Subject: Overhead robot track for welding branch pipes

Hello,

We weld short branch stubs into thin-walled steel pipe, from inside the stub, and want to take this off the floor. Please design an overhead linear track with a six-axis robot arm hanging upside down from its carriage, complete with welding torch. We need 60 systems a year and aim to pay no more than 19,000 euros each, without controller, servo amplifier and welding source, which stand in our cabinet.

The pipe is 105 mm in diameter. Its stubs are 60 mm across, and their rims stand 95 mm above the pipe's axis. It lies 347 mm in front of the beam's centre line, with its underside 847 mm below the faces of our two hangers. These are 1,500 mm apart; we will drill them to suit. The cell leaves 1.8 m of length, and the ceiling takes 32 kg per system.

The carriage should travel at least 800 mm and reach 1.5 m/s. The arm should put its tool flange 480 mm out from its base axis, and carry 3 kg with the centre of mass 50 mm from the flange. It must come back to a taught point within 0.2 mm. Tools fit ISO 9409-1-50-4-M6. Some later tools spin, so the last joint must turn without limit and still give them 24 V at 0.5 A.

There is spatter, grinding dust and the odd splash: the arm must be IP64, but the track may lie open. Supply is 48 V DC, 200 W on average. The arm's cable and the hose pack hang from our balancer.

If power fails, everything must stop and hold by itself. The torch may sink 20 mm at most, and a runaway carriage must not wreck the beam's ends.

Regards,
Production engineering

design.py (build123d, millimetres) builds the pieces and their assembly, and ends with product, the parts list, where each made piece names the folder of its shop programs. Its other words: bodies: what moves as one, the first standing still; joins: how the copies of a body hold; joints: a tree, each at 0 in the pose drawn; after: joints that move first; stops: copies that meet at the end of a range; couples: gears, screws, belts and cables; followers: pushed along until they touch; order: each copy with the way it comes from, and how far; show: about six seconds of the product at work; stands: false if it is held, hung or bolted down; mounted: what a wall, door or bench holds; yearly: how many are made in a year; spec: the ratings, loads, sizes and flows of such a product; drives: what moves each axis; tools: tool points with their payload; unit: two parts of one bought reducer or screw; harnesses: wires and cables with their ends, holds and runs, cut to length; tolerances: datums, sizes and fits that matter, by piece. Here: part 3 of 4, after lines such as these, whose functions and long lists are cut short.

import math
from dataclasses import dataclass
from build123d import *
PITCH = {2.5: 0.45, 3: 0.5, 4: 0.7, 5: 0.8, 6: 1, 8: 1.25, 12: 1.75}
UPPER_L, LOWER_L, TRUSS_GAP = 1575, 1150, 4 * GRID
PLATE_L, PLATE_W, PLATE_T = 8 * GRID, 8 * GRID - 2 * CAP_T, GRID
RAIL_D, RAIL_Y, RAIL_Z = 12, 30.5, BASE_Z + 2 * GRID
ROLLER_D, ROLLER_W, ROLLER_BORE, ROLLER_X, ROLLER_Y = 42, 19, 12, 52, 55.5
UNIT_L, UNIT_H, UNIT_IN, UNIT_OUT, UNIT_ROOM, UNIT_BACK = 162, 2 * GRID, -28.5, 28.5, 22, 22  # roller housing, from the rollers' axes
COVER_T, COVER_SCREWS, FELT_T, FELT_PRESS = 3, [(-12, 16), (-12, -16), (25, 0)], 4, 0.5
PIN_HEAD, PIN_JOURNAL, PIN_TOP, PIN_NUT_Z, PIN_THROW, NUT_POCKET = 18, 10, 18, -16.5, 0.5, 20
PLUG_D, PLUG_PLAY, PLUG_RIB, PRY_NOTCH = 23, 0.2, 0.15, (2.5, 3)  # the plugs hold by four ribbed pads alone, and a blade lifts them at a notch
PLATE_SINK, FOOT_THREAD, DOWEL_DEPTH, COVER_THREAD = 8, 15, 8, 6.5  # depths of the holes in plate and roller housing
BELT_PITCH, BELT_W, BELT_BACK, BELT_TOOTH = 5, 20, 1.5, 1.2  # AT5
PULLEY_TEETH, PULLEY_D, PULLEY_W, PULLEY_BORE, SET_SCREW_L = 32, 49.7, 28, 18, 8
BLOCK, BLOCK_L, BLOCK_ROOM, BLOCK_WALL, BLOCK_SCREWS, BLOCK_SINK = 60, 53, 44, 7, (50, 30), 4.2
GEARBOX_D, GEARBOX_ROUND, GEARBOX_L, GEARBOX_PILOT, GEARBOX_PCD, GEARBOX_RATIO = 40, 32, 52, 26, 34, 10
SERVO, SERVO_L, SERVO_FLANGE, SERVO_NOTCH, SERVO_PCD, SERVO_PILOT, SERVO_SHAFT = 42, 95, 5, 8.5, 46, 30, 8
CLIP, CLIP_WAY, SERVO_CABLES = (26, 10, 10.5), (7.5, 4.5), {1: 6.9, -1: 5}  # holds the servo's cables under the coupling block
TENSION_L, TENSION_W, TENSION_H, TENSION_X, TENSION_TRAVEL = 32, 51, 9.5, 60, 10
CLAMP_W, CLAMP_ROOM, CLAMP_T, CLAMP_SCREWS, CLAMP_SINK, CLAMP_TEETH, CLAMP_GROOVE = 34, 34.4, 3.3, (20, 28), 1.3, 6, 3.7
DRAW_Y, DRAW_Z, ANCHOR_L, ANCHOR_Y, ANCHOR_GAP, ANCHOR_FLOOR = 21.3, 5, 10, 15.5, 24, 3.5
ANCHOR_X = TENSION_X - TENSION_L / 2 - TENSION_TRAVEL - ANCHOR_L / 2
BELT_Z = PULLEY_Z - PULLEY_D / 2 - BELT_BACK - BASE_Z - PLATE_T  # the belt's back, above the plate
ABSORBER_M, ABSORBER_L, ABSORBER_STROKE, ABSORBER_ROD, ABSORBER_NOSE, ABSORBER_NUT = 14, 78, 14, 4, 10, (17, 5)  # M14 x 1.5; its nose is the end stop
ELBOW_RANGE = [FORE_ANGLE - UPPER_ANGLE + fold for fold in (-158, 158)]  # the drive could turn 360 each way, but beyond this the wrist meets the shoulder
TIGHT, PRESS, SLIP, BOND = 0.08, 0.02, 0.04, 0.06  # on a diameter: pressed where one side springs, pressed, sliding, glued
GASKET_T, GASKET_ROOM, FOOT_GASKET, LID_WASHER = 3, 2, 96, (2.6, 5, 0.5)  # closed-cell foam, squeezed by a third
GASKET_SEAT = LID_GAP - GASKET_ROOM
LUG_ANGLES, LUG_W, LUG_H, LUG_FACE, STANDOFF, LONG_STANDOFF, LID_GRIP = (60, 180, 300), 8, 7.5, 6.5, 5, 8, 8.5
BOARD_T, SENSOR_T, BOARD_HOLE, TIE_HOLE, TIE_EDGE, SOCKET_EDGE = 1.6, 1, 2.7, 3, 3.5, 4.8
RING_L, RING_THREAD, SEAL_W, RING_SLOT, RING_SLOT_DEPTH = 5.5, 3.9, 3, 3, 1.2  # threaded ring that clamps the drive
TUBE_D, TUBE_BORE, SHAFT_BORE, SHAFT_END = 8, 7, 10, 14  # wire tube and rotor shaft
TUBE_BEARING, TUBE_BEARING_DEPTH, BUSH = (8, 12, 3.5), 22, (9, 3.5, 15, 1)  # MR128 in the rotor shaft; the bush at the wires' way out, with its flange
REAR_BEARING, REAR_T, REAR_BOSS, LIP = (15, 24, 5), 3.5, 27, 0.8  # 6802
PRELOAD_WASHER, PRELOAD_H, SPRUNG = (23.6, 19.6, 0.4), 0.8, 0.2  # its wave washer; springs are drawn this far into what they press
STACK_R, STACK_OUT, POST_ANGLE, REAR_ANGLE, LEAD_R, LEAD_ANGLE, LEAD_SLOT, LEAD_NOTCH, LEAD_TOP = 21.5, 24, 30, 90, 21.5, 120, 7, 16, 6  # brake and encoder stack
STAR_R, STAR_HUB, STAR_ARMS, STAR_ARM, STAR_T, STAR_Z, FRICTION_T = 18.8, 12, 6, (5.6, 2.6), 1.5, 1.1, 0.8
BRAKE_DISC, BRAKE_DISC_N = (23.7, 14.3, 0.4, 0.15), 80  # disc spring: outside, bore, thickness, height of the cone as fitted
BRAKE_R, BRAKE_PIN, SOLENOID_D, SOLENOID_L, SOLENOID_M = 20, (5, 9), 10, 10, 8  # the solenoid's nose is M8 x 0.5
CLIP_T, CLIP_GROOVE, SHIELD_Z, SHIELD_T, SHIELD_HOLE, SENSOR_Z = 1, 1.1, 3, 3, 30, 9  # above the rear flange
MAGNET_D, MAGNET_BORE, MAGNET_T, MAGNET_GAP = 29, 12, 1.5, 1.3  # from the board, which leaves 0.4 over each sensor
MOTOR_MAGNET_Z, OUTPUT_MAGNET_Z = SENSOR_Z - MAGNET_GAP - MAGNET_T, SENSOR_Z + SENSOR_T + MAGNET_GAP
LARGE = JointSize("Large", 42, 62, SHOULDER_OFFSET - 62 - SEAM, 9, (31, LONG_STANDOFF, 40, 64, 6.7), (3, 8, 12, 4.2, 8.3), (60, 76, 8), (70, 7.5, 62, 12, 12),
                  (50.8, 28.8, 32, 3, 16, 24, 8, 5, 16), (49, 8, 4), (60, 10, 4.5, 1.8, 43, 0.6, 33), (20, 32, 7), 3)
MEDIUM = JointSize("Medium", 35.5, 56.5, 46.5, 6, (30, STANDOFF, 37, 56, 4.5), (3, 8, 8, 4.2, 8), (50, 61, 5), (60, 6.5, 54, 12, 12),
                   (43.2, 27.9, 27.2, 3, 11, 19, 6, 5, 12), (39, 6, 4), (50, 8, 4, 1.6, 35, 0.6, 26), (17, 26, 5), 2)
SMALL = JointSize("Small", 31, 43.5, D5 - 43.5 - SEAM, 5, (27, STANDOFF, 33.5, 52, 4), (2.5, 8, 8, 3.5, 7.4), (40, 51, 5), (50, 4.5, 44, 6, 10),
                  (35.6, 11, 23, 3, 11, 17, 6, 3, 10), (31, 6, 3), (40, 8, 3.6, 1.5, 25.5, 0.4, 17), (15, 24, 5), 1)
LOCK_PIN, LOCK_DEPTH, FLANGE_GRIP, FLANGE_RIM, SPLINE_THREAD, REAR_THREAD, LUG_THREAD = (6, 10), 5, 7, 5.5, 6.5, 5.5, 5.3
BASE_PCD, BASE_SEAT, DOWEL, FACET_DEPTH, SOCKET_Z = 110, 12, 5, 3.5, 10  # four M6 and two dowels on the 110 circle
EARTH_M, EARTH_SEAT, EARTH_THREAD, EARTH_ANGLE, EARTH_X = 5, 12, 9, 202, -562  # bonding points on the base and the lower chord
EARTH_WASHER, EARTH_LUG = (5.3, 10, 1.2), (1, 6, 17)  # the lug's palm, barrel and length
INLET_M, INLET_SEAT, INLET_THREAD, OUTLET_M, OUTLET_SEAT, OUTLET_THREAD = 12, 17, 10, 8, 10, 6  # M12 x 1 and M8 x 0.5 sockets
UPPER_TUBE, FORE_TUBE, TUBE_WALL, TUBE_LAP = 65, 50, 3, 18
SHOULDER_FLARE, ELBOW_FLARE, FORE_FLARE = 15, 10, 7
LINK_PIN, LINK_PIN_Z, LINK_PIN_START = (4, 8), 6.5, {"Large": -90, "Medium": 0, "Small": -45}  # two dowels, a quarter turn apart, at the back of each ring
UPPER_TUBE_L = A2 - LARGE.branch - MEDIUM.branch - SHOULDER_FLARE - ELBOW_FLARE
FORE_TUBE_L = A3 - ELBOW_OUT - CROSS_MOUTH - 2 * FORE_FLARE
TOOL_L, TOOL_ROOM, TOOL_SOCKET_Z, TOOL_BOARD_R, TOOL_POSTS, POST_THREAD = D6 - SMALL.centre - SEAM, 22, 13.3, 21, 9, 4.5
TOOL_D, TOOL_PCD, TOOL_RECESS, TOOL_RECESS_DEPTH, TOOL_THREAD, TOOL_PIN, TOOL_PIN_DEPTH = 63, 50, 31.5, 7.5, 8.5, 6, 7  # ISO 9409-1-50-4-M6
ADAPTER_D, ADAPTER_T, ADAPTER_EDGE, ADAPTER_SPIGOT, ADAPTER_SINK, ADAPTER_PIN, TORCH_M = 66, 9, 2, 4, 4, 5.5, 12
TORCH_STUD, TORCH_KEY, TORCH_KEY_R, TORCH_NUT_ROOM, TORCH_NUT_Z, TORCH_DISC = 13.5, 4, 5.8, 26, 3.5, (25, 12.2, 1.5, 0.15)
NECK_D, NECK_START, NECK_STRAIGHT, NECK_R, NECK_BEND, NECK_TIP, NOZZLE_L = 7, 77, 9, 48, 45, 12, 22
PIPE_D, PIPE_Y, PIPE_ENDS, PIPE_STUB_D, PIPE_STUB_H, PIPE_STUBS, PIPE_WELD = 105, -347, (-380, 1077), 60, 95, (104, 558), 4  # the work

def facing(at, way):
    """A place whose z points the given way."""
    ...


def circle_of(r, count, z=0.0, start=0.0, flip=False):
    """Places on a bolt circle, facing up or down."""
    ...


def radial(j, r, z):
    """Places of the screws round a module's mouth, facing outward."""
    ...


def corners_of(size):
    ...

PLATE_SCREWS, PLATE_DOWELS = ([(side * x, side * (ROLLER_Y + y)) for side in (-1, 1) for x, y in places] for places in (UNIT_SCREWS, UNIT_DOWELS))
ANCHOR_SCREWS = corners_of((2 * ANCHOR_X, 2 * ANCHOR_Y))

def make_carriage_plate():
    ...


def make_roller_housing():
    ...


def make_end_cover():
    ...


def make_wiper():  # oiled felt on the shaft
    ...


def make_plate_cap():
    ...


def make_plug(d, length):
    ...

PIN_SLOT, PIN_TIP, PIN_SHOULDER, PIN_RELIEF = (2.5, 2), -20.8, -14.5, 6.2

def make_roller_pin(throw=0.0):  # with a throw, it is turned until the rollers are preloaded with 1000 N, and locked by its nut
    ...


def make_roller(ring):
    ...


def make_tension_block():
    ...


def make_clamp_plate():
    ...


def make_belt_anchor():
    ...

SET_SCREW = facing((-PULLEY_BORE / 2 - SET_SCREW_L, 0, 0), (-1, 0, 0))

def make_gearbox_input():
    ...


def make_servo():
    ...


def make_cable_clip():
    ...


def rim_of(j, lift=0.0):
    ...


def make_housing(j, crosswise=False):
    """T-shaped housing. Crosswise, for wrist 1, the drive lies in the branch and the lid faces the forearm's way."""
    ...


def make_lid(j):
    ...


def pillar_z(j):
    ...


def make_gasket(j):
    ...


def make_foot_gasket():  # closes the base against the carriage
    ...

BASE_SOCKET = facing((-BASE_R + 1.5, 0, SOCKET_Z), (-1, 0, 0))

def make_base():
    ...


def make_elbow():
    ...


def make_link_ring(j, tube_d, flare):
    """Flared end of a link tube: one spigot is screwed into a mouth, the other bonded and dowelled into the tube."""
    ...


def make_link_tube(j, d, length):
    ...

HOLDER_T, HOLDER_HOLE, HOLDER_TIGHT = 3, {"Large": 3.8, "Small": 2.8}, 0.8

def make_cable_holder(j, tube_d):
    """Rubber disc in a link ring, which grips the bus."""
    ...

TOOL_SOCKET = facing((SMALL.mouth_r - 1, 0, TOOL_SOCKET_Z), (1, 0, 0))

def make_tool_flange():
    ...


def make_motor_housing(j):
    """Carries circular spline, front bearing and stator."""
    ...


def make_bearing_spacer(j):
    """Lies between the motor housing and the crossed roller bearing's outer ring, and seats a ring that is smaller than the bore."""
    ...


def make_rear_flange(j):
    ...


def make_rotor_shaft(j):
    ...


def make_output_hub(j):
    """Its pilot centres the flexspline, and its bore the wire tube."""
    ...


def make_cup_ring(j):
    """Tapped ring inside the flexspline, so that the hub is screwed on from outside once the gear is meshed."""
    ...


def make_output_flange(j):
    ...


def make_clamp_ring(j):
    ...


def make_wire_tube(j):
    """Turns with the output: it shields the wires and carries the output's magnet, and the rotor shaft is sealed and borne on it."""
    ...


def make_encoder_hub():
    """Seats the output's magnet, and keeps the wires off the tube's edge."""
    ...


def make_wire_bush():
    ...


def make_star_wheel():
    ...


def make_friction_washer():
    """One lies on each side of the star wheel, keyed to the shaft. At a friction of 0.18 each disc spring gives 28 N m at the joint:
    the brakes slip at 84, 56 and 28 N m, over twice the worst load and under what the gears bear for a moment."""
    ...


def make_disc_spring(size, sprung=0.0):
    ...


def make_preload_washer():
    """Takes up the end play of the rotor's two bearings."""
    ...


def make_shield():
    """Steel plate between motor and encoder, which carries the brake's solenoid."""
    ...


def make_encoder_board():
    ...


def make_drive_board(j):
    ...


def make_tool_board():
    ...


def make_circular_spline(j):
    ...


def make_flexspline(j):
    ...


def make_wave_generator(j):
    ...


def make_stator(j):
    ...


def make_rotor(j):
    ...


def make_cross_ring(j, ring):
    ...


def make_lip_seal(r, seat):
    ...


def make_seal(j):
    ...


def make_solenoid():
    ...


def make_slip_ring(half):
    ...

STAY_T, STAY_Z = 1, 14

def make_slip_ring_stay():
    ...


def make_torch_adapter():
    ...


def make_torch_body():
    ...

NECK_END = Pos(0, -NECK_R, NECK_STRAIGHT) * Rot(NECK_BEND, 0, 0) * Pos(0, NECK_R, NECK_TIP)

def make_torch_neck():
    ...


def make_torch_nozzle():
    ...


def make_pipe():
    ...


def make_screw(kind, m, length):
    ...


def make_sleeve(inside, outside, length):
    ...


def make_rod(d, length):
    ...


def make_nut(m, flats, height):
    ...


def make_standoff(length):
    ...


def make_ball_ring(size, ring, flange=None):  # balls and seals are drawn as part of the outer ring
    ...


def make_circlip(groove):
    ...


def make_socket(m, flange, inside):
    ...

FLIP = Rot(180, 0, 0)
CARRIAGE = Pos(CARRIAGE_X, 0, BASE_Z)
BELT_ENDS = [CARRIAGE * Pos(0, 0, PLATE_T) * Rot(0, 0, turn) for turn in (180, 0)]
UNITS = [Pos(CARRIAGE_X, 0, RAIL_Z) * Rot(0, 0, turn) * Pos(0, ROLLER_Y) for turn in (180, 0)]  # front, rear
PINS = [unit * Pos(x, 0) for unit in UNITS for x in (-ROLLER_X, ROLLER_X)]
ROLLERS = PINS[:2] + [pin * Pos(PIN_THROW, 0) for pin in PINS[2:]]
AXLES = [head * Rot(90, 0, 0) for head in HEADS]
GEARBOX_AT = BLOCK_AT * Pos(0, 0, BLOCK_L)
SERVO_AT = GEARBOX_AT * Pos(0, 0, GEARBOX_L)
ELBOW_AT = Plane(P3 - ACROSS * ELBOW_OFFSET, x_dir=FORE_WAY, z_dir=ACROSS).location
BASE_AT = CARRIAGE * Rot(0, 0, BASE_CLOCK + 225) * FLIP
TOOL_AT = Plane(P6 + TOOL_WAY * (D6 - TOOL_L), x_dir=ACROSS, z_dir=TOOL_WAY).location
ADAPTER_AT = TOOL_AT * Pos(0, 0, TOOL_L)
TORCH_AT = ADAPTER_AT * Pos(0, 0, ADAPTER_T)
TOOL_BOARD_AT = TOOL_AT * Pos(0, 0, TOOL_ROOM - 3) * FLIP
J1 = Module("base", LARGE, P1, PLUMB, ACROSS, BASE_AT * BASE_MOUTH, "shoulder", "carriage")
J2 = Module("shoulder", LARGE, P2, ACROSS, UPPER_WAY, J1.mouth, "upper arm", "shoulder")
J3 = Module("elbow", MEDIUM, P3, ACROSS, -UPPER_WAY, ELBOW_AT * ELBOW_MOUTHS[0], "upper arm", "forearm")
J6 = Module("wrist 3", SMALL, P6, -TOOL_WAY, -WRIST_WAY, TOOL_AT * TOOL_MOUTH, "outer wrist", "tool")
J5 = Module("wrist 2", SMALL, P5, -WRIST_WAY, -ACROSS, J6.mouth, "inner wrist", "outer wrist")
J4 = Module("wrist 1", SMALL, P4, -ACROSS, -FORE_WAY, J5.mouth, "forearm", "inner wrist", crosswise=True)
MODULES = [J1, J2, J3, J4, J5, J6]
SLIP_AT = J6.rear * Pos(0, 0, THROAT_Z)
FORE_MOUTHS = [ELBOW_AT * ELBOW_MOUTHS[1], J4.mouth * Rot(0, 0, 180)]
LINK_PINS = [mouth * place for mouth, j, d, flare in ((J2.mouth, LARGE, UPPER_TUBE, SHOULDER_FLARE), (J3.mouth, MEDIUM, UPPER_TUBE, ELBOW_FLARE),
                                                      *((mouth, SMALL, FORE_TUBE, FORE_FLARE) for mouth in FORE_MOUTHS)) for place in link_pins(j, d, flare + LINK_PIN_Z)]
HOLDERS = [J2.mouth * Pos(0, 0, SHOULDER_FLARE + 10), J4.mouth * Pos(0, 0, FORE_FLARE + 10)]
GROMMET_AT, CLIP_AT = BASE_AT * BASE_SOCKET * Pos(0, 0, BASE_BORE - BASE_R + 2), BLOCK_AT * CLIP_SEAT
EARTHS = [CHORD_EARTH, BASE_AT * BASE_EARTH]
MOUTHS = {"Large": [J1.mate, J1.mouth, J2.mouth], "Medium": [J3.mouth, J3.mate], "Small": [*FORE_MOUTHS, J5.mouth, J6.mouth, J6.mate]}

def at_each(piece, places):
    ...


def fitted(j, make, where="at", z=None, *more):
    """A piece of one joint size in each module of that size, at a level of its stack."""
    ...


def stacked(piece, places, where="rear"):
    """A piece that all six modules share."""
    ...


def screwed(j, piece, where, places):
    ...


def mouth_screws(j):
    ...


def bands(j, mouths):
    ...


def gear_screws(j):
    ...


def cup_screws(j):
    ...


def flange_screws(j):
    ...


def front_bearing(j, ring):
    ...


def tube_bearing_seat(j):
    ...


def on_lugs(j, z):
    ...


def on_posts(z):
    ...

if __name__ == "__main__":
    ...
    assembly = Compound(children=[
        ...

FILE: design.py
        GEARBOX_AT * make_gearbox_input(),  # Gearbox input-1
        *at_each(make_screw("cap", 4, 12), [GEARBOX_AT * place for place in circle_of(GEARBOX_PCD / 2, 4, -BLOCK_WALL, 45, flip=True)]),  # Gearbox screw
        SERVO_AT * make_servo(),  # Servo motor-1
        SERVO_AT * Pos(0, 0, -25) * make_rod(SERVO_SHAFT, SERVO_L + 4.9),  # Servo shaft-1
        *at_each(make_screw("cap", 4, 12), [SERVO_AT * place for place in circle_of(SERVO_PCD / 2, 4, SERVO_FLANGE, 45)]),  # Servo screw
        CARRIAGE * Pos(0, 0, PLATE_T / 2) * make_carriage_plate(),  # Carriage plate-1
        *at_each(make_plate_cap(), [CARRIAGE * Plane((0, y * PLATE_W / 2, PLATE_T / 2), x_dir=(x, 0, 0), z_dir=(0, -y, 0)).location for y in (-1, 1) for x in (-1, 1)]),  # Plate cap
        *at_each(make_screw("cap", 5, 20), [CARRIAGE * Pos(x, y, PLATE_SINK) * FLIP for x, y in PLATE_SCREWS]),  # Plate screw
        *at_each(make_roller_housing(), UNITS),  # Roller housing
        *at_each(make_rod(DOWEL, 12), [CARRIAGE * Pos(x, y, PLATE_T - 6) for x, y in PLATE_DOWELS]),  # Carriage dowel
        *at_each(make_roller_pin(), PINS[:2]),  # Roller pin
        *at_each(make_roller_pin(PIN_THROW), PINS[2:]),  # Eccentric pin
        *at_each(make_roller("inner"), ROLLERS),  # Roller inner ring
        *at_each(make_roller("outer"), ROLLERS),  # Roller
        *at_each(make_sleeve(PIN_JOURNAL + 0.1, 16, (UNIT_ROOM - ROLLER_W) / 2), [pin * Pos(0, 0, -UNIT_ROOM / 2) for pin in PINS]),  # Roller shim
        *at_each(make_nut(8, 13, 4), [pin * Pos(0, 0, PIN_NUT_Z) * FLIP for pin in PINS]),  # Roller nut
        *at_each(make_plug(PLUG_D, UNIT_H / 2 - PIN_TOP), [pin * Pos(0, 0, UNIT_H / 2) * FLIP for pin in PINS]),  # Roller plug
        *at_each(make_end_cover(), [unit * Plane.YZ.offset(x).location for unit in UNITS for x in (-UNIT_L / 2 - COVER_T, UNIT_L / 2)]),  # End cover
        *at_each(make_wiper(), [unit * Pos(0, RAIL_Y - ROLLER_Y) * Plane.YZ.offset(x).location for unit in UNITS for x in (-UNIT_L / 2, UNIT_L / 2 - FELT_T)]),  # Wiper
        *at_each(make_screw("button", 3, 8), [unit * facing((x * (UNIT_L / 2 + COVER_T), y, z), (x, 0, 0)) for unit in UNITS for x in (-1, 1) for y, z in COVER_SCREWS]),  # Cover screw
        *at_each(make_tension_block(), [end * Pos(TENSION_X, 0) for end in BELT_ENDS]),  # Tension block
        *at_each(make_clamp_plate(), [end * Pos(TENSION_X, 0, BELT_Z + BELT_BACK) for end in BELT_ENDS]),  # Belt clamp
        *at_each(make_screw("sunk", 3, 8), [end * Pos(TENSION_X + x, y, CLAMP_SINK) * FLIP for end in BELT_ENDS for x, y in corners_of(CLAMP_SCREWS)]),  # Clamp screw
        *at_each(make_belt_anchor(), [end * Pos(ANCHOR_X, 0) for end in BELT_ENDS]),  # Belt anchor
        *at_each(make_screw("cap", 4, 50), [end * facing((TENSION_X + TENSION_L / 2, y, DRAW_Z), (1, 0, 0)) for end in BELT_ENDS for y in (-DRAW_Y, DRAW_Y)]),  # Tension screw
        *at_each(make_screw("cap", 4, 20), [CARRIAGE * Pos(x, y, PLATE_SINK) * FLIP for x, y in ANCHOR_SCREWS]),  # Anchor screw
        BASE_AT * make_base(),  # Base-1
        BASE_AT * Pos(0, 0, GASKET_ROOM - GASKET_T) * make_foot_gasket(),  # Foot gasket-1
        *at_each(make_screw("cap", 6, 25), [BASE_AT * place for place in circle_of(BASE_PCD / 2, 4, BASE_SEAT, 45)]),  # Base screw
        *at_each(make_rod(DOWEL, 12), [BASE_AT * place for place in circle_of(BASE_PCD / 2, 2, -7, 90)]),  # Base dowel
        BASE_AT * BASE_SOCKET * make_socket(INLET_M, 16, 8),  # Base socket-1
        *fitted(LARGE, make_housing),  # Large housing
        *fitted(MEDIUM, make_housing),  # Medium housing
        J4.at * make_housing(SMALL, crosswise=True),  # Cross housing-1
        *at_each(make_housing(SMALL), [J5.at, J6.at]),  # Small housing
        J2.mouth * make_link_ring(LARGE, UPPER_TUBE, SHOULDER_FLARE),  # Shoulder ring-1
        J2.mouth * Pos(0, 0, SHOULDER_FLARE) * make_link_tube(LARGE, UPPER_TUBE, UPPER_TUBE_L),  # Upper arm tube-1
        J3.mouth * make_link_ring(MEDIUM, UPPER_TUBE, ELBOW_FLARE),  # Elbow ring-1
        ELBOW_AT * make_elbow(),  # Elbow-1
        *at_each(make_link_ring(SMALL, FORE_TUBE, FORE_FLARE), FORE_MOUTHS),  # Forearm ring
        FORE_MOUTHS[0] * Pos(0, 0, FORE_FLARE) * make_link_tube(SMALL, FORE_TUBE, FORE_TUBE_L),  # Forearm tube-1
        *at_each(make_rod(*LINK_PIN), [pin * Pos(0, 0, -LINK_PIN[1]) for pin in LINK_PINS]),  # Link dowel
        HOLDERS[0] * make_cable_holder(LARGE, UPPER_TUBE),  # Upper arm cable holder-1
        HOLDERS[1] * make_cable_holder(SMALL, FORE_TUBE),  # Forearm cable holder-1
        GROMMET_AT * make_sleeve(HOLDER_HOLE["Large"], INLET_M - 0.6, HOLDER_T),  # Base grommet-1
        CLIP_AT * make_cable_clip(),  # Cable clip-1
        CLIP_AT * Pos(0, 0, CLIP[2]) * make_screw("button", 3, 12),  # Clip screw-1
        *bands(LARGE, MOUTHS["Large"][:1]),  # Base band
        *bands(LARGE, MOUTHS["Large"][1:]),  # Large band
        *bands(MEDIUM, MOUTHS["Medium"]),  # Medium band
        *bands(SMALL, MOUTHS["Small"][1:4]),  # Small band
        *bands(SMALL, MOUTHS["Small"][::4]),  # Bright band
        *fitted(LARGE, make_lid, "lid"),  # Large lid
        *screwed(LARGE, make_gasket(LARGE), "lid", [rim_of(LARGE, GASKET_SEAT)]),  # Large gasket
        *mouth_screws(LARGE),  # Large mouth screw
        *fitted(LARGE, make_output_flange, "out"),  # Large output flange
        *flange_screws(LARGE),  # Large flange screw
        *fitted(LARGE, make_clamp_ring),  # Large clamp ring
        *fitted(LARGE, make_seal, "at", 0.5),  # Large seal
        *fitted(LARGE, make_cross_ring, "out", RING_L, "inner"),  # Large output bearing inner ring
        *fitted(LARGE, make_cross_ring, "at", RING_L, "outer"),  # Large output bearing outer ring
        *fitted(LARGE, make_output_hub, "out"),  # Large output hub
        *fitted(LARGE, make_wire_tube, "out"),  # Large wire tube
        *fitted(LARGE, make_flexspline, "out", LARGE.z_cup),  # Large flexspline
        *fitted(LARGE, make_cup_ring, "out", LARGE.z_cup + LARGE.cup[3]),  # Large cup ring
        *cup_screws(LARGE),  # Large cup screw
        *fitted(LARGE, make_circular_spline, "at", LARGE.z_gear),  # Large circular spline
        *gear_screws(LARGE),  # Large spline screw
        *fitted(LARGE, make_wave_generator, "at", LARGE.z_gear),  # Large wave generator
        *fitted(LARGE, make_bearing_spacer),  # Large bearing spacer
        *fitted(LARGE, make_motor_housing),  # Large motor housing
        *fitted(LARGE, front_bearing, "at", LARGE.z_gear + LIP, "inner"),  # Large front bearing inner ring
        *fitted(LARGE, front_bearing, "at", LARGE.z_gear + LIP, "outer"),  # Large front bearing outer ring
        *fitted(LARGE, make_stator, "at", LARGE.z_stack),  # Large stator
        *fitted(LARGE, make_rotor, "at", LARGE.z_stack),  # Large rotor
        *fitted(LARGE, make_rotor_shaft),  # Large rotor shaft
        *fitted(LARGE, make_rear_flange, "at", LARGE.z_can),  # Large rear flange
        *fitted(LARGE, make_drive_board, "board"),  # Large drive board
        *fitted(MEDIUM, make_lid, "lid"),  # Medium lid
        *screwed(MEDIUM, make_gasket(MEDIUM), "lid", [rim_of(MEDIUM, GASKET_SEAT)]),  # Medium gasket
        *mouth_screws(MEDIUM),  # Medium mouth screw
        *fitted(MEDIUM, make_output_flange, "out"),  # Medium output flange
        *flange_screws(MEDIUM),  # Medium flange screw
        *fitted(MEDIUM, make_clamp_ring),  # Medium clamp ring
        *fitted(MEDIUM, make_seal, "at", 0.5),  # Medium seal
        *fitted(MEDIUM, make_cross_ring, "out", RING_L, "inner"),  # Medium output bearing inner ring
        *fitted(MEDIUM, make_cross_ring, "at", RING_L, "outer"),  # Medium output bearing outer ring
        *fitted(MEDIUM, make_output_hub, "out"),  # Medium output hub
        *fitted(MEDIUM, make_wire_tube, "out"),  # Medium wire tube
        *fitted(MEDIUM, make_flexspline, "out", MEDIUM.z_cup),  # Medium flexspline
        *fitted(MEDIUM, make_cup_ring, "out", MEDIUM.z_cup + MEDIUM.cup[3]),  # Medium cup ring
        *cup_screws(MEDIUM),  # Medium cup screw
        *fitted(MEDIUM, make_circular_spline, "at", MEDIUM.z_gear),  # Medium circular spline
        *gear_screws(MEDIUM),  # Medium spline screw
        *fitted(MEDIUM, make_wave_generator, "at", MEDIUM.z_gear),  # Medium wave generator
        *fitted(MEDIUM, make_bearing_spacer),  # Medium bearing spacer
        *fitted(MEDIUM, make_motor_housing),  # Medium motor housing
        *fitted(MEDIUM, front_bearing, "at", MEDIUM.z_gear + LIP, "inner"),  # Medium front bearing inner ring
        *fitted(MEDIUM, front_bearing, "at", MEDIUM.z_gear + LIP, "outer"),  # Medium front bearing outer ring
        *fitted(MEDIUM, make_stator, "at", MEDIUM.z_stack),  # Medium stator
        *fitted(MEDIUM, make_rotor, "at", MEDIUM.z_stack),  # Medium rotor
        *fitted(MEDIUM, make_rotor_shaft),  # Medium rotor shaft
        *fitted(MEDIUM, make_rear_flange, "at", MEDIUM.z_can),  # Medium rear flange
        *fitted(MEDIUM, make_drive_board, "board"),  # Medium drive board
        *fitted(SMALL, make_lid, "lid"),  # Small lid
        *screwed(SMALL, make_gasket(SMALL), "lid", [rim_of(SMALL, GASKET_SEAT)]),  # Small gasket
        *mouth_screws(SMALL),  # Small mouth screw
        *fitted(SMALL, make_output_flange, "out"),  # Small output flange
        *flange_screws(SMALL),  # Small flange screw
        *fitted(SMALL, make_clamp_ring),  # Small clamp ring
        *fitted(SMALL, make_seal, "at", 0.5),  # Small seal
        *fitted(SMALL, make_cross_ring, "out", RING_L, "inner"),  # Small output bearing inner ring
        *fitted(SMALL, make_cross_ring, "at", RING_L, "outer"),  # Small output bearing outer ring
        *fitted(SMALL, make_output_hub, "out"),  # Small output hub
        *fitted(SMALL, make_wire_tube, "out"),  # Small wire tube
        *fitted(SMALL, make_flexspline, "out", SMALL.z_cup),  # Small flexspline
        *fitted(SMALL, make_cup_ring, "out", SMALL.z_cup + SMALL.cup[3]),  # Small cup ring
        *cup_screws(SMALL),  # Small cup screw
        *fitted(SMALL, make_circular_spline, "at", SMALL.z_gear),  # Small circular spline
        *gear_screws(SMALL),  # Small spline screw
        *fitted(SMALL, make_wave_generator, "at", SMALL.z_gear),  # Small wave generator
        *fitted(SMALL, make_bearing_spacer),  # Small bearing spacer
        *fitted(SMALL, make_motor_housing),  # Small motor housing
        *fitted(SMALL, front_bearing, "at", SMALL.z_gear + LIP, "inner"),  # Small front bearing inner ring
        *fitted(SMALL, front_bearing, "at", SMALL.z_gear + LIP, "outer"),  # Small front bearing outer ring
        *fitted(SMALL, make_stator, "at", SMALL.z_stack),  # Small stator
        *fitted(SMALL, make_rotor, "at", SMALL.z_stack),  # Small rotor
        *fitted(SMALL, make_rotor_shaft),  # Small rotor shaft

        *fitted(SMALL, make_rear_flange, "at", SMALL.z_can),  # Small rear flange
        *fitted(SMALL, make_drive_board, "board"),  # Small drive board
        *stacked(make_ball_ring(REAR_BEARING, "inner"), [Pos(0, 0, -LIP - PRELOAD_H - REAR_BEARING[2])]),  # Rear bearing inner ring
        *stacked(make_ball_ring(REAR_BEARING, "outer"), [Pos(0, 0, -LIP - PRELOAD_H - REAR_BEARING[2])]),  # Rear bearing outer ring
        *stacked(make_preload_washer(), [Pos(0, 0, -LIP - PRELOAD_H)]),  # Preload washer
        *stacked(make_screw("cap", 2.5, 8), lambda j: circle_of(j.rear_r, 3, 0, REAR_ANGLE)),  # Rear screw
        *stacked(make_rod(*LOCK_PIN), lambda j: [facing((j.bore_r - LOCK_DEPTH, 0, j.z_lock), (1, 0, 0))], "at"),  # Lock dowel
        *stacked(make_ball_ring(TUBE_BEARING, "inner"), tube_bearing_seat, "at"),  # Tube bearing inner ring
        *stacked(make_ball_ring(TUBE_BEARING, "outer"), tube_bearing_seat, "at"),  # Tube bearing outer ring
        *stacked(make_lip_seal((TUBE_D - SLIP) / 2, (TUBE_BEARING[1] + TIGHT) / 2), lambda j: [Pos(0, 0, j.z_shaft + SEAL_W + 0.3) * FLIP], "at"),  # Tube seal
        *stacked(make_wire_bush(), lambda j: [Pos(0, 0, j.z_hub - FLANGE_GRIP)], "out"),  # Wire bush
        *stacked(make_star_wheel(), [Pos(0, 0, STAR_Z)]),  # Brake star wheel
        *stacked(make_friction_washer(), [Pos(0, 0, STAR_Z - FRICTION_T), Pos(0, 0, STAR_Z + STAR_T)]),  # Friction washer
        *stacked(make_disc_spring(BRAKE_DISC, SPRUNG), lambda j: [Pos(0, 0, STAR_Z + STAR_T + FRICTION_T + k * BRAKE_DISC[2]) for k in range(j.discs)]),  # Brake disc spring
        *stacked(make_circlip(13.4), lambda j: [Pos(0, 0, j.clip_z)]),  # Brake circlip
        *stacked(make_shield(), [Pos(0, 0, SHIELD_Z)]),  # Shield
        *stacked(make_solenoid(), [Pos(BRAKE_R, 0, SHIELD_Z + SHIELD_T)]),  # Brake solenoid
        *stacked(make_rod(*BRAKE_PIN), [Pos(BRAKE_R, 0, SHIELD_Z)]),  # Brake pin
        *stacked(make_sleeve(3.6, 4.4, SHIELD_T + SOLENOID_L - 1 - BRAKE_PIN[1]), [Pos(BRAKE_R, 0, SHIELD_Z + BRAKE_PIN[1])]),  # Brake spring
        *stacked(make_sleeve(2.7, 4.5, 3), on_posts(0) + on_posts(SHIELD_Z + SHIELD_T)),  # Board spacer
        *stacked(make_encoder_board(), [Pos(0, 0, SENSOR_Z)]),  # Encoder board
        *stacked(make_screw("button", 2.5, 14), on_posts(SENSOR_Z + SENSOR_T))[:-1],  # Encoder screw
        *stacked(make_sleeve(SHAFT_END, MAGNET_D, MAGNET_T), [Pos(0, 0, MOTOR_MAGNET_Z)]),  # Motor encoder ring
        *stacked(make_encoder_hub(), [Pos()]),  # Encoder hub
        *stacked(make_sleeve(MAGNET_BORE, MAGNET_D, MAGNET_T), [Pos(0, 0, OUTPUT_MAGNET_Z)]),  # Output encoder ring
        *screwed(LARGE, make_standoff(LONG_STANDOFF), "board", on_lugs(LARGE, BOARD_T)),  # Long standoff
        *stacked(make_standoff(STANDOFF), lambda j: on_lugs(j, j.lug), "lid"),  # Standoff
        *at_each(make_standoff(STANDOFF), [m.board * place for m in MODULES[2:] for place in on_lugs(m.size, BOARD_T)]),  # Standoff
        *stacked(make_sleeve(*LID_WASHER), lambda j: on_lugs(j, pillar_z(j) + LID_GRIP), "lid"),  # Lid washer
        *stacked(make_screw("cap", 2.5, 12), lambda j: on_lugs(j, pillar_z(j) + LID_GRIP + LID_WASHER[2]), "lid"),  # Lid screw
        SLIP_AT * make_slip_ring("case"),  # Slip ring case-1
        SLIP_AT * make_slip_ring("core"),  # Slip ring core-1
        J6.rear * on_posts(SENSOR_Z + SENSOR_T)[-1] * make_sleeve(2.7, 4.5, STAY_Z - SENSOR_Z - SENSOR_T),  # Stay spacer-1
        J6.rear * Pos(0, 0, STAY_Z) * Rot(0, 0, POST_ANGLE) * make_slip_ring_stay(),  # Slip ring stay-1
        J6.rear * on_posts(STAY_Z + STAY_T)[-1] * make_screw("button", 2.5, 18),  # Stay screw-1
        TOOL_AT * make_tool_flange(),  # Tool flange-1
        TOOL_AT * TOOL_SOCKET * make_socket(OUTLET_M, 9.6, 5),  # Tool socket-1
        TOOL_BOARD_AT * make_tool_board(),  # Tool board-1
        *at_each(make_sleeve(2.7, 4.5, 3), [TOOL_BOARD_AT * place for place in circle_of(TOOL_POSTS, 2, -3, 90)]),  # Board spacer
        *at_each(make_screw("cap", 2.5, 8), [TOOL_BOARD_AT * place for place in circle_of(TOOL_POSTS, 2, BOARD_T, 90)]),  # Tool board screw
        ADAPTER_AT * Pos(TOOL_PCD / 2, 0, -6) * make_rod(TOOL_PIN, 10),  # Tool dowel-1
        ADAPTER_AT * make_torch_adapter(),  # Torch adapter-1
        *at_each(make_screw("button", 6, 12), [ADAPTER_AT * place for place in circle_of(TOOL_PCD / 2, 4, ADAPTER_T - ADAPTER_SINK, 45)]),  # Adapter screw
        ADAPTER_AT * Pos(0, 0, TORCH_NUT_Z) * FLIP * make_disc_spring(TORCH_DISC),  # Torch disc spring-1
        ADAPTER_AT * Pos(0, 0, TORCH_NUT_Z - sum(TORCH_DISC[2:])) * FLIP * make_nut(TORCH_M, 18, 6),  # Torch nut-1
        TORCH_AT * make_torch_body(),  # Torch body-1
        TORCH_AT * Pos(0, 0, NECK_START) * make_torch_neck(),  # Torch neck-1
        TORCH_AT * Pos(0, 0, NECK_START) * NECK_END * make_torch_nozzle(),  # Torch nozzle-1
        Pos(0, PIPE_Y, PIPE_D / 2) * make_pipe(),  # Pipe-1
    ])


# ================================================================ the product
def copies(piece, count, skip=0):
    return [f"{piece}-{skip + k + 1}" for k in range(count)]


def own(m, piece, count=1):
    """A module's copies of a piece of its own size."""
    return copies(f"{m.size.name} {piece}", count, count * [other for other in MODULES if other.size is m.size].index(m))


def shared(m, piece, count=1):
    """A module's copies of a piece that all six have."""
    return copies(piece, count, count * MODULES.index(m))


def one(m, piece):
    return (shared if piece[0].isupper() else own)(m, piece)[0]


def housing_of(m):
    return {"wrist 1": "Cross housing-1", "wrist 2": "Small housing-1", "wrist 3": "Small housing-2"}.get(m.name) or one(m, "housing")


def thread(m, place, depth, male=False, pitch=None):
    """A thread that starts at a place and runs against its z."""
    return {"male": male, "d": m, "pitch": pitch or PITCH[m], "from": list(place.position), "to": list((place * Pos(0, 0, -depth)).position)}


def made(names, material, finish, **more):
    return {name: {"folder": name.lower().replace(" ", "_"), "material": material, "finish": finish, **more} for name in names.split(", ")}


def bought(name, material, finish, grams, **more):
    return {"bought": name, "material": material, "finish": finish, "grams": grams, **more}


ALUMINIUM, PROFILE, CASTING, STEEL, RUBBER = "aluminium 6061-T6", "aluminium 6063-T6", "aluminium A356", "alloy steel 42CrMo4", "rubber EPDM"
SILVER, GREY, BLUE, BLACK, WHITE = "#c2c2bc matt anodised", "#707070 paint", "#a9b6bd paint", "#363636 paint", "#bdbdb8 matt anodised"
CATALOGUE = {  # what each joint size buys, with grams; then rated and peak torque, and speed
    "Large": dict(gear=("strain wave reducer, cup component set 20, 100 to 1, 40 N m, hollow wave generator", 130, 36, 84),
                  motor=("frameless torque motor 60 x 10, bore 33, 0.5 N m, 48 V", 140, 54), cross=(48, 45), front="6804", drive=(37, 56, 180)),
    "Medium": dict(gear=("strain wave reducer, cup component set 17, 100 to 1, 24 N m, hollow wave generator", 75, 30, 45),
                   motor=("frameless torque motor 50 x 8, bore 26, 0.25 N m, 48 V", 85, 33), cross=(17, 15), front="6803", drive=(19, 28, 180)),
    "Small": dict(gear=("strain wave reducer, short cup component set 14, 100 to 1, 5.4 N m, hollow wave generator", 32, 12, 22),
                  motor=("frameless torque motor 40 x 8, bore 17, 0.1 N m, 48 V", 61, 22), cross=(14, 12), front="6802", drive=(5.4, 12, 360))}


def sized_pieces(j):
    n, data = j.name, CATALOGUE[j.name]
    gear, motor, cross = data["gear"], data["motor"], "crossed roller bearing {} x {} x {}".format(*j.cross)
    ring_thread = [thread(j.thread, FLIP, RING_THREAD, pitch=1)]
    return {
        **made(f"{n} housing" + ", Cross housing" * (j is SMALL), CASTING, GREY, threads=ring_thread),
        **made(f"{n} clamp ring", STEEL, "blackened steel", threads=[thread(j.thread, FLIP, RING_L - 1, True, 1)]),
        **made(f"{n} lid", "PA12", BLUE),
        **made(f"{n} gasket", "foam", "black foam"),
        **made(f"{n} band", RUBBER, "#707070 rubber"),
        **made(f"{n} output flange", "stainless steel 303", "stainless steel"),
        **made(f"{n} wire tube", "stainless steel 304", "ground steel"),
        **made(f"{n} cup ring", "steel C45", "steel"),
        **made(f"{n} output hub, {n} rotor shaft", STEEL, "steel"),
        **made(f"{n} motor housing, {n} bearing spacer, {n} rear flange", ALUMINIUM, "aluminium"),
        **made(f"{n} drive board", "FR4", "green plastic"),
        f"{n} circular spline": bought(gear[0], "cast iron", "grey steel", gear[1]),
        f"{n} flexspline": bought(gear[0], "alloy steel", "bright steel", gear[2]),
        f"{n} wave generator": bought(gear[0], "bearing steel", "bright steel", gear[3]),
        f"{n} stator": bought(motor[0], "laminated silicon steel", "copper", motor[1]),
        f"{n} rotor": bought(motor[0], "steel ring with neodymium magnets", "nickel", motor[2]),
        f"{n} output bearing outer ring": bought(cross, "bearing steel", "ground steel", data["cross"][0]),
        f"{n} output bearing inner ring": bought(cross, "bearing steel", "ground steel", data["cross"][1]),
        f"{n} seal": bought(f"shaft seal {2 * j.neck_r:g} x {2 * j.neck_r + 5:g} x {SEAL_W}, NBR", "rubber NBR", "black rubber", 2),  # a thin section, made to order
        **{f"{n} front bearing {ring} ring": {"bought": f"BEARING {data['front']}"} for ring in ("inner", "outer")},  # sealed on both sides, as the rear one is
        f"{n} mouth screw": {"bought": "ISO10642 M{}x{}".format(*j.screws)},
        f"{n} flange screw": {"bought": f"ISO4762 M{j.hub[2]}x12"},
        f"{n} cup screw": {"bought": "ISO4762 M{}x{}".format(*j.cup[7:])},
        f"{n} spline screw": {"bought": f"ISO4762 M3x{j.spline[4]}"}}


GEARBOX_NAME = f"planetary gearbox 40, {GEARBOX_RATIO} to 1, 14 N m, with clamp hub"
SERVO_NAME = "brushless servo motor 48 V 100 W, 0.32 N m at 3000 rpm, 6000 rpm at most, with absolute encoder and spring-applied brake 24 V, 0.35 N m"
ABSORBER_NAME = f"self-compensating hydraulic shock absorber M{ABSORBER_M} x 1.5, stroke {ABSORBER_STROKE}, 30 J a stroke, with positive stop"
ROLLER_NAME, TORCH_NAME = "track roller 12 x 42 x 19 with a gothic-arch groove for a 12 mm shaft, double-row ball bearing", "MIG robot welding torch 150 A, 45 degree neck, keyed stud"
BRAKE_NAME, SLIP_NAME = "locking solenoid 10 x 10, 12 V 1 W, stroke 2.5, with guide nose, hardened 5 mm bolt and return spring", f"capsule slip ring {TUBE_BORE} x 18, 4 ways, 1 A"
# Screws, nuts and clamp rings go in with medium thread lock, but for the lids' screws; the joins leave it out
STANDARD = {"Node screw": "ISO4762 M4x8", "Strut screw": "ISO7380 M4x10", "Switch screw": "ISO4762 M4x20", "Core screw": "ISO4762 M4x20", "Blanking screw": "ISO7380 M3x3",
            "Pulley set screw": f"ISO4026 M4x{SET_SCREW_L}", "Torch nut": f"ISO4035 M{TORCH_M}", "Absorber screw": "ISO4762 M5x30", "Earth screw": f"ISO4762 M{EARTH_M}x8",
            "Block screw": "ISO4762 M4x55", "Gearbox screw": "ISO4762 M4x12", "Servo screw": "ISO4762 M4x12", "Plate screw": "ISO4762 M5x20", "Roller nut": "ISO4035 M8",
            "Clip screw": "ISO7380 M3x12", "Cover screw": "ISO7380 M3x8", "Clamp screw": "ISO10642 M3x8", "Tension screw": "ISO4762 M4x50", "Anchor screw": "ISO4762 M4x20", "Base screw": "ISO4762 M6x25",
            "Base dowel": "ISO2338 5x12", "Tool dowel": "ISO2338 6x10", "Rear screw": "ISO4762 M2.5x8", "Carriage dowel": "ISO2338 5x12", "Link dowel": "ISO2338 {}x{}".format(*LINK_PIN),
            "Lock dowel": "ISO2338 {}x{}".format(*LOCK_PIN), "Encoder screw": "ISO7380 M2.5x14",
            "Lid screw": "ISO4762 M2.5x12", "Tool board screw": "ISO4762 M2.5x8", "Stay screw": "ISO7380 M2.5x18",
            "Rear bearing inner ring": "BEARING 6802", "Rear bearing outer ring": "BEARING 6802"}
PIECES = {
    **made("Upper chord, Lower chord, Shaft strip, Carriage plate, Roller housing", PROFILE, SILVER),
    "Pulley": bought(f"timing pulley AT5, {PULLEY_TEETH} teeth, {PULLEY_W} wide, hobbed, bore {PULLEY_BORE} H7 with keyway and M4 thread", "aluminium", "aluminium", 118, threads=[thread(4, SET_SCREW, SET_SCREW_L)]),
    **made("Strut", "aluminium 5052-H32", SILVER),
    **made("Node block, Coupling block, Tension block, Belt anchor, Absorber block", ALUMINIUM, SILVER),
    **made("Pulley housing, Return housing", ALUMINIUM, BLACK),
    **made("Chord cap, Pulley cover, Plate cap", "PA12", "#363636 plastic"),
    **made("Roller plug", "PA12", "black plastic"),
    **made("Port plug", "PA12", "white plastic"),
    **made("End cover", "aluminium 5052-H32", BLACK),
    **made("Wiper", "felt", "grey felt"),
    "Shock absorber": bought(ABSORBER_NAME, "steel", "blackened steel", 62, threads=[thread(ABSORBER_M, Pos(0, 0, -3), ABSORBER_L - 3, True, 1.5)]),
    "Absorber rod": bought(ABSORBER_NAME, "hardened shaft steel", "chrome", 3),
    "Absorber nut": bought("lock nut M14 x 1.5, {} across flats, {} high".format(*ABSORBER_NUT), "steel", "blackened steel", 4, threads=[thread(ABSORBER_M, FLIP, ABSORBER_NUT[1], pitch=1.5)]),
    **made("Foot gasket", "foam", "black foam"),
    **made("Upper arm cable holder, Forearm cable holder", RUBBER, "black rubber"),
    "Base grommet": bought("push-in cable grommet 11 x 3, hole 3.8", "rubber EPDM", "black rubber", 0.4),
    "Slot clip": bought("cable clip for slot 5 and two 3 mm cables", "PA6", "grey plastic", 0.6),
    "Cable clip": bought("double cable saddle clip for 5 and 7 mm", "PA6", "black plastic", 2.3),
    **made("Drive shaft, Return shaft, Belt clamp", "steel C45", "blackened steel"),
    **made("Roller pin, Eccentric pin", "steel C45", "blackened steel", threads=[thread(8, Pos(0, 0, PIN_NUT_Z), PIN_NUT_Z - PIN_TIP, True)]),
    **made("Base, Shoulder ring, Upper arm tube, Elbow ring, Forearm ring, Tool flange", ALUMINIUM, "aluminium"),
    **made("Forearm tube", ALUMINIUM, GREY),
    **made("Elbow", CASTING, GREY),
    **made("Base band", RUBBER, "#d0d0d0 rubber", folder="large_band"),
    **made("Bright band", RUBBER, "#d0d0d0 rubber", folder="small_band"),
    **sized_pieces(LARGE), **sized_pieces(MEDIUM), **sized_pieces(SMALL),
    **made("Brake star wheel", "spring steel", "blackened steel"),
    **made("Friction washer", "phosphor bronze", "bronze"),
    **made("Encoder hub", "PET", "white plastic"),
    **made("Slip ring stay", "stainless steel 304", "stainless steel"),
    **made("Shield", "galvanised steel DX51D", "zinc steel"),
    **made("Encoder board, Tool board", "FR4", "green plastic"),
    **made("Torch adapter", "phenolic laminate", "black plastic"),
    **{name: {"bought": size, "finish": "zinc steel" if "screw" in name else "steel"} for name, size in STANDARD.items()},
    "Adapter screw": {"bought": "ISO7380 M6x12", "finish": "blackened steel"},
    "Slot nut": bought("T-slot nut for profile, slot 5, M4, steel", "mild steel", "zinc steel", 2.4, threads=[thread(4, Pos(0, 0, 0.8), 4.5)]),
    "Earth nut": bought("earthing T-slot nut for profile, slot 5, M5, steel, with teeth that pierce the anodising", "mild steel", "zinc steel", 2.2, threads=[thread(EARTH_M, Pos(0, 0, 0.8), 4.5)]),
    "Earth washer": bought("serrated contact washer {} x {} x {}".format(*EARTH_WASHER), "spring steel", "zinc steel", 0.5),
    "Earth lug": bought("crimp ring terminal M5 for 6 mm2, tinned", "copper", "tin", 2),
    "Guide shaft": bought(f"hardened and ground shaft 12 h6 x {LOWER_L}", "hardened shaft steel", "chrome", 1020),
    "Limit switch": bought("inductive proximity switch, block form, 24 V, range 4 on aluminium, with cable", "PBT-GF30", "black plastic", 12),
    "Pulley key": bought("parallel key DIN 6885 A 3 x 3 x 20", "steel C45", "steel", 1.4),
    "Pulley bearing inner ring": bought("flanged ball bearing F6703 2RS, 17 x 23 x 4", "bearing steel", "blackened steel", 1.4),
    "Pulley bearing outer ring": bought("flanged ball bearing F6703 2RS, 17 x 23 x 4", "bearing steel", "blackened steel", 2.6),
    "Pulley circlip": bought("shaft circlip DIN 471 17 x 1, groove 16.2 x 1.1", "spring steel", "blackened steel", 0.8, flexible=True),
    "Belt": bought("timing belt AT5, 5 mm pitch, 20 wide, open length, polyurethane with steel cords", "TPU", "black rubber", 175),
    "Coupling": bought("backlash-free jaw coupling 30 x 32, bores 10, clamp hubs, 12.5 N m", "aluminium", "aluminium", 48),
    # The gearbox has an anodised case round its steel gears
    "Gearbox": bought(GEARBOX_NAME, "steel", WHITE, 330, threads=[thread(4, p, 7) for p in circle_of(GEARBOX_PCD / 2, 4, 0, 45, True)] + [thread(4, p, 9) for p in circle_of(SERVO_PCD / 2, 4, GEARBOX_L, 45)]),
    "Gearbox output": bought(GEARBOX_NAME, "steel", "steel", 60),
    "Gearbox input": bought(GEARBOX_NAME, "steel", "steel", 25),
    "Servo motor": bought(SERVO_NAME, "aluminium", WHITE, 620),
    "Servo shaft": bought(SERVO_NAME, "steel", "steel", 40),
    "Roller": bought(ROLLER_NAME, "bearing steel", "ground steel", 105),
    "Roller inner ring": bought(ROLLER_NAME, "bearing steel", "ground steel", 30),
    "Roller shim": bought("shim ring DIN 988 10 x 16 x 1.5", "steel", "steel", 1.4),
    "Base socket": bought("M12 power panel connector, L-coded, 4 pins and screen on the shell, 63 V 12 A, with solder cups", "brass", "nickel", 14, threads=[thread(12, Pos(), 8, True, 1)]),
    "Tool socket": bought("M8 panel connector, 8 pins, with leads", "brass", "nickel", 5, threads=[thread(8, Pos(), 5, True, 0.5)]),
    "Preload washer": bought("wave spring washer for bearing 6802, {} x {} x {}, 60 N".format(*PRELOAD_WASHER), "spring steel", "bright steel", 0.4, flexible=True),
    "Lid washer": bought("sealing washer {} x {} x {}, nylon".format(*LID_WASHER), "PA6", "black plastic", 0.01),
    "Brake circlip": bought("shaft circlip DIN 471 14 x 1, groove 13.4 x 1.1", "spring steel", "blackened steel", 0.6, flexible=True),
    "Brake disc spring": bought("disc spring {} x {} x {}, {} N as fitted".format(*BRAKE_DISC[:3], BRAKE_DISC_N), "spring steel", "blackened steel", 0.9, flexible=True),
    "Torch disc spring": bought("disc spring {} x {} x {}, 2850 N as fitted".format(*TORCH_DISC), "spring steel", "blackened steel", 4.4),
    **{f"Tube bearing {ring} ring": bought("ball bearing MR128 ZZ, {} x {} x {}".format(*TUBE_BEARING), "bearing steel", "steel", grams) for ring, grams in (("inner", 0.4), ("outer", 0.7))},
    "Tube seal": bought("shaft seal {} x {} x {}, NBR".format(*TUBE_BEARING[:2], SEAL_W), "rubber NBR", "black rubber", 0.3),
    "Wire bush": bought("flanged plastic bush {} x {} x {}, flange {}".format(TUBE_BORE, *BUSH), "PA6", "black plastic", 0.25),
    "Board spacer": bought("spacer sleeve 2.7 x 4.5 x 3", "brass", "brass", 0.25),
    "Stay spacer": bought("spacer sleeve 2.7 x 4.5 x 4", "brass", "brass", 0.35),
    "Brake solenoid": bought(BRAKE_NAME, "steel", "zinc steel", 5, threads=[thread(SOLENOID_M, Pos(), SHIELD_T, True, 0.5)]),
    "Brake pin": bought(BRAKE_NAME, "hardened shaft steel", "steel", 1.4),  # it slides 2.5 in its solenoid, but is listed with the housing, pulled in as under power
    "Brake spring": bought(BRAKE_NAME, "spring steel", "steel", 0.05),  # a coil, drawn as a sleeve
    # The field of 1.28 mm poles falls to a twelfth with each millimetre, so each sensor gets 0.1% from the other's ring
    **{name: bought(f"magnetic nonius encoder ring {MAGNET_D} x {hole} x {MAGNET_T}, 32 and 31 pole pairs on its face", "ferrite on steel", "black plastic", 5)
       for name, hole in (("Motor encoder ring", SHAFT_END), ("Output encoder ring", MAGNET_BORE))},
    **{name: bought(f"male-female hexagon standoff M2.5 x {length} + 4.5, 5 across flats, brass", "brass", "brass", length / 5,
                    threads=[thread(2.5, Pos(), 4.5, True), thread(2.5, Pos(0, 0, length), 3.8)]) for name, length in (("Standoff", STANDOFF), ("Long standoff", LONG_STANDOFF))},
    "Slip ring case": bought(SLIP_NAME, "PBT-GF30", "black plastic", 1.5),
    "Slip ring core": bought(SLIP_NAME, "PBT-GF30", "brass", 1),
    "Torch body": bought(TORCH_NAME, "brass", "#d8d8dc paint", 190, threads=[thread(TORCH_M, Pos(0, 0, -TORCH_STUD) * FLIP, TORCH_STUD - ADAPTER_T + TORCH_NUT_Z, True)]),
    "Torch neck": bought(TORCH_NAME, "copper", "#39414d paint", 18),
    "Torch nozzle": bought(TORCH_NAME, "copper", "copper", 5),
    "Pipe": bought("steel pipe 105 x 1.5 with two branch stubs", "mild steel", "#c4c4c0 paint", 5700, prop=True)}  # it is bare where it is welded


# Each entry: the copies, the body that carries them, and the way they come from in the module's own frame.
def rotor_parts(m):
    return [(own(m, "rotor shaft"), "rotor", 0), (own(m, "rotor"), "rotor", 1), (shared(m, "Rear bearing inner ring") + shared(m, "Rear bearing outer ring"), ("rotor", "case"), 1),
            (shared(m, "Tube bearing inner ring") + shared(m, "Tube bearing outer ring"), ("output", "rotor"), -1), (shared(m, "Tube seal"), "rotor", -1)]


def gear_parts(m):
    """The round flexspline goes into the circular spline; the wave generator then enters the pair, turning slowly, with the mesh in view."""
    return [(own(m, "flexspline"), "output", 0), (own(m, "cup ring"), "output", 1), (own(m, "circular spline"), "case", 1)]


def magnet_parts(m):
    return [(shared(m, "Encoder hub"), "output", 0), (shared(m, "Output encoder ring"), "output", 1)]


def output_parts(m):
    return [(own(m, "output hub"), "output", 0), (own(m, "output bearing inner ring") + own(m, "output bearing outer ring"), ("output", "case"), -1)]


def cartridge_parts(m):
    stay = [(["Slip ring case-1", "Slip ring core-1"], ("output", "case"), 1), (["Stay spacer-1"], "case", 1), (["Slip ring stay-1"], "case", 1), (["Stay screw-1"], "case", 1)]
    washers, spacers = shared(m, "Friction washer", 2), shared(m, "Board spacer", 6)
    discs = copies("Brake disc spring", m.size.discs, sum(other.size.discs for other in MODULES[:MODULES.index(m)]))
    return [(own(m, "motor housing"), "case", 0), (own(m, "front bearing inner ring") + own(m, "front bearing outer ring"), ("rotor", "case"), 1), (own(m, "stator"), "case", 1),
            ([f"@{m.name} rotor"], None, 1), (shared(m, "Preload washer"), "case", 1), (own(m, "rear flange"), "case", 1), (shared(m, "Rear screw", 3), "case", 1), (own(m, "wave generator"), "rotor", -1),
            ([f"@{m.name} gear"], None, -1), (own(m, "spline screw", m.size.spline[3]), "case", -1), (own(m, "bearing spacer"), "case", -1), ([f"@{m.name} output"], None, -1),
            (own(m, "cup screw", m.size.cup[6]), "output", -1), (own(m, "wire tube"), "output", -1),
            *(([name], "rotor", 1) for name in (washers[0], one(m, "Brake star wheel"), washers[1], *discs, one(m, "Brake circlip"), one(m, "Motor encoder ring"))),
            (spacers[:3], "case", 1), (shared(m, "Shield"), "case", 1), ([one(m, f"Brake {part}") for part in ("solenoid", "pin", "spring")], "case", 1),
            (spacers[3:], "case", 1), (shared(m, "Encoder board"), "case", 1), (shared(m, "Encoder screw", 3)[:2 if m is J6 else 3], "case", 1),
            ([f"@{m.name} magnet"], None, 1), *stay * (m is J6)]


def wired_board(m):
    """The last drive board goes in with the bus already tied to it."""
    return "@wrist 3 board" if m is J6 else one(m, "drive board")


def module_parts(m):
    skip = 3 * MODULES.index(m)
    under, over = copies("Standoff", 3, skip), copies("Long standoff", 3, skip) if m.size is LARGE else copies("Standoff", 3, skip + 12)
    return [([housing_of(m)], "case", 0), ([f"@{m.name} cartridge"], None, -1), (shared(m, "Lock dowel"), "case", m.branch), (own(m, "clamp ring"), "case", -1), (own(m, "seal"), "case", -1),
            (own(m, "output flange"), "output", -1), (shared(m, "Wire bush"), "output", -1), (own(m, "flange screw", m.size.hub[1]), "output", -1), (under, "case", up_of(m.lid)),
            ([wired_board(m)], None if m is J6 else "case", up_of(m.lid)), (over, "case", up_of(m.lid))]


def lid_parts(m):
    return [(names, "case", up_of(m.lid)) for names in (own(m, "gasket"), own(m, "lid"), shared(m, "Lid washer", 3), shared(m, "Lid screw", 3))]


def up_of(place):
    return Plane(place).z_dir


def put(names, way=None, travel=150, **more):
    names = [names] if isinstance(names, str) else names
    return {"put": names, **({"from": list(way), "travel": travel} if way is not None else {}), **more}


def steps_of(m, parts, travel=150):
    return [put(names, way if isinstance(way, Vector) else m.inward * way if way else None, travel) for names, _, way in parts(m)]


BANDS = {"Large": ["Base band-1", *copies("Large band", 2)], "Medium": copies("Medium band", 2), "Small": ["Bright band-1", *copies("Small band", 3), "Bright band-2"]}
BAND_SEATS = {"Large": ["Base-1", housing_of(J1), housing_of(J2)], "Medium": [housing_of(J3), "Elbow-1"], "Small": ["Elbow-1", *map(housing_of, (J4, J5, J6)), "Tool flange-1"]}
MOUTH_BODIES = {"Large": ["carriage", "shoulder", "upper arm"], "Medium": ["upper arm", "forearm"], "Small": ["forearm", "forearm", "inner wrist", "outer wrist", "tool"]}


def mouth_copies(j, k):
    return copies(f"{j.name} mouth screw", j.screws[2], k * j.screws[2])


def close_mouth(j, k):
    """The ring of screws goes in, and the rubber band is stretched over it."""
    return [*(put(name, up_of(MOUTHS[j.name][k] * place), 10) for name, place in zip(mouth_copies(j, k), radial(j, 0, 0))), put(BANDS[j.name][k], in_place="wound")]  # a closed ring, which waits on the neck beside its rebate


def bodies():  # eccentric pins, tension blocks, limit switches and shock absorbers are set once and locked, and have no joints
    listed = {
        "truss": ["Upper chord-1"],
        "carriage": ["Carriage plate-1", "Base-1", "Foot gasket-1", "Base socket-1", "Base grommet-1", "Earth washer-2", "Earth lug-2", "Earth screw-2", *(name for piece, count in (
            ("Plate cap", 4), ("Plate screw", 8), ("Roller housing", 2), ("Roller pin", 2), ("Eccentric pin", 2), ("Roller inner ring", 4), ("Roller shim", 4), ("Roller nut", 4),
            ("Roller plug", 4), ("End cover", 4), ("Wiper", 4), ("Cover screw", 12), ("Tension block", 2), ("Belt clamp", 2), ("Clamp screw", 8), ("Belt anchor", 2),
            ("Tension screw", 4), ("Anchor screw", 4), ("Base screw", 4), ("Base dowel", 2), ("Carriage dowel", 4)) for name in copies(piece, count))],
        **{f"roller {k}": [f"Roller-{k}"] for k in range(1, 5)},
        **{f"absorber {k}": [f"Absorber rod-{k}"] for k in (1, 2)},
        "drive pulley": ["Pulley-1", "Drive shaft-1", "Pulley key-1", "Pulley set screw-1", "Coupling-1", "Gearbox output-1", *copies("Pulley bearing inner ring", 2), *copies("Pulley circlip", 2)],
        "return pulley": ["Pulley-2", "Return shaft-1", "Pulley key-2", "Pulley set screw-2", *copies("Pulley bearing inner ring", 2, 2), *copies("Pulley circlip", 2, 2)],
        "servo rotor": ["Servo shaft-1", "Gearbox input-1"],
        "shoulder": [], "upper arm": ["Shoulder ring-1", "Upper arm tube-1", "Elbow ring-1", "Upper arm cable holder-1", *copies("Link dowel", 4)],
        "forearm": ["Elbow-1", "Forearm cable holder-1", "Forearm tube-1", *copies("Forearm ring", 2), *copies("Link dowel", 4, 4)],
        "inner wrist": [], "outer wrist": own(J6, "drive board"),
        "tool": ["Tool flange-1", "Tool socket-1", "Tool board-1", *copies("Board spacer", 2, 36), *copies("Tool board screw", 2), "Tool dowel-1", "Torch adapter-1",
                 *copies("Adapter screw", 4), "Torch disc spring-1", "Torch nut-1", "Torch body-1", "Torch neck-1", "Torch nozzle-1"]}
    for m in MODULES:
        body = {"case": m.case, "output": m.output, "rotor": f"{m.name} rotor"}
        for names, carrier, _ in rotor_parts(m) + gear_parts(m) + output_parts(m) + magnet_parts(m) + cartridge_parts(m) + module_parts(m) + lid_parts(m):
            for k, name in enumerate(names if carrier else []):
                listed.setdefault(body[carrier[k] if isinstance(carrier, tuple) else carrier], []).append(name)
    for j in (LARGE, MEDIUM, SMALL):
        for k, body in enumerate(MOUTH_BODIES[j.name]):
            listed[body] += [*mouth_copies(j, k), BANDS[j.name][k]]
    return listed


def module_joins(m):
    pairs = [("stator", "motor housing", "glue"), ("rotor", "rotor shaft", "glue"), ("wave generator", "rotor shaft", "glue"), ("wire tube", "output hub", "glue"),
             ("output bearing inner ring", "output hub", "glue"),  # retaining compound takes up its end play between hub and flange
             ("cup ring", "flexspline", "glue"), ("Output encoder ring", "Encoder hub", "glue"),
             ("Motor encoder ring", "rotor shaft", "glue"), ("Encoder hub", "wire tube", "glue"),  # a weak compound, so that they come off for service
             ("seal", "clamp ring", "press"), ("Tube seal", "rotor shaft", "press"), ("Tube bearing outer ring", "rotor shaft", "press"), ("Wire bush", "output flange", "press"),
             ("Lock dowel", "motor housing", "press")]
    # The dowel clocks the drive; retaining compound on its seat, which lets go when warmed, takes the play out
    return [[one(m, a), one(m, b), how] for a, b, how in pairs] + [[one(m, "motor housing"), housing_of(m), "glue"]]


def hinge(name, on, moves, place, **more):
    return {"name": name, "type": "hinge", "on": on, "moves": moves, "at": list(place.position), "axis": list(up_of(place)), **more}


def module_joints(m):
    inner, outer = (m.output, m.case) if m.size is LARGE else (m.case, m.output)
    return [hinge(m.name, inner, outer, m.at, **({} if m is J6 else {"range": ELBOW_RANGE if m is J3 else [-360, 360]})), hinge(f"{m.name} rotor", m.case, f"{m.name} rotor", m.at)]


BUS, PHASES, BRAKE_NETS = ("+48V", "GND", "CAN_H", "CAN_L"), ("U", "V", "W"), ("+12V", "BRAKE")
FUSES, FUSED_BUS, FUSED_PINS = {"Medium": 3, "Small": 0.75}, (*BUS, "+48V_OUT"), (5, 2, 3, 4)  # amps; a fifth pin feeds the wrists from the elbow, and the slip ring from wrist 3
FUSED_NETS = ("+48V_OUT>+48V", *BUS[1:])
SENSOR_NETS, TOOL_NETS = ("+5V", "GND", "SCK", "MISO", "MOSI", "CS"), ("AI2", "AI3", "DI9", "DI8", "+24V", "DO9", "DO8", "GND")
X, Y, Z = Vector(1, 0, 0), Vector(0, 1, 0), Vector(0, 0, 1)


def chord_steps(chord, skip, way):
    return [put(chord), put(copies("Slot nut", 20, 2 * skip), X, UPPER_L), put(copies("Node block", 10, skip), way), put(copies("Node screw", 20, 2 * skip), way)]


HEAD_NAMES = "Pulley housing-1", "Return housing-1"


def pulley_steps(k, shaft, end):
    side = up_of(AXLES[k])
    bearings = [step for n, way in ((2 * k + 1, side), (2 * k + 2, -side))
                for step in (put([f"Pulley bearing inner ring-{n}", f"Pulley bearing outer ring-{n}"], way), put(f"Pulley circlip-{n}", way))]
    head = [put(HEAD_NAMES[k]), put(f"Blanking screw-{k + 1}", -side), *[put(copies("Blanking screw", 2, 2), Z)] * (k == 0)]
    return [{"group": f"head {k + 1}", "steps": head}, put(f"@head {k + 1}", end), put(copies("Core screw", 4, 4 * k), end), put(f"Pulley-{k + 1}", end),
            {"group": shaft, "steps": [put(f"{shaft}-1"), put(f"Pulley key-{k + 1}", -end)]}, put(f"@{shaft}", side), *bearings,
            put(f"Pulley set screw-{k + 1}", end),
            put(f"Absorber block-{k + 1}", Y), put(copies("Absorber screw", 2, 2 * k), Y), put([f"Shock absorber-{k + 1}", f"Absorber rod-{k + 1}"], end), put(f"Absorber nut-{k + 1}", end)]


def roller_unit(k, pin, side):
    steps = [put(f"Roller housing-{k + 1}"), put(copies("Carriage dowel", 2, 2 * k), -Z)]
    for n in (2 * k + 1, 2 * k + 2):
        end = Plane(UNITS[k]).x_dir * (-1) ** n
        steps += [put(f"Roller shim-{n}", -side), put([f"Roller-{n}", f"Roller inner ring-{n}"], -side), put(f"{pin}-{n - 2 * k}", Z), put(f"Roller nut-{n}", -Z),
                  {"group": f"cover {n}", "steps": [put(f"End cover-{n}"), put(f"Wiper-{n}", -end)]}, put(f"@cover {n}", end), put(copies("Cover screw", 3, 3 * n - 3), end)]
    return [{"group": f"roller unit {k + 1}", "steps": steps}, put(f"@roller unit {k + 1}", Z)]


def belt_end_steps(k, end):
    """Each end of the belt is clamped beside the carriage, and then drawn in over the plate."""
    steps = [put(f"Belt clamp-{k + 1}"), put(f"Tension block-{k + 1}", -Z), put(copies("Clamp screw", 4, 4 * k), -Z)]
    return [{"group": f"belt end {k + 1}", "steps": steps}, put(f"@belt end {k + 1}", path=[list(end * 60), [0, 0, -60]]), put(copies("Tension screw", 2, 2 * k), end, 60)]


def link_dowel_steps(skip):
    """Ring and tube are reamed together while a jig holds the link's two mouths in line."""
    return [put(name, up_of(pin), 15) for name, pin in zip(copies("Link dowel", 4, skip), LINK_PINS[skip:])]


def earth_steps(k):
    return [put(f"Earth {piece}-{k + 1}", up_of(EARTHS[k]), 30) for piece in ("washer", "lug", "screw")]


def module_steps(m):
    """A joint module is built on the bench, from the inside out."""
    return [{"group": f"{m.name} {stage}", "steps": steps_of(m, parts)} for stage, parts in
            (("rotor", rotor_parts), ("gear", gear_parts), ("output", output_parts), ("magnet", magnet_parts), ("cartridge", cartridge_parts), ("module", module_parts))]


ORDER = [
    *chord_steps("Lower chord-1", 0, Z),
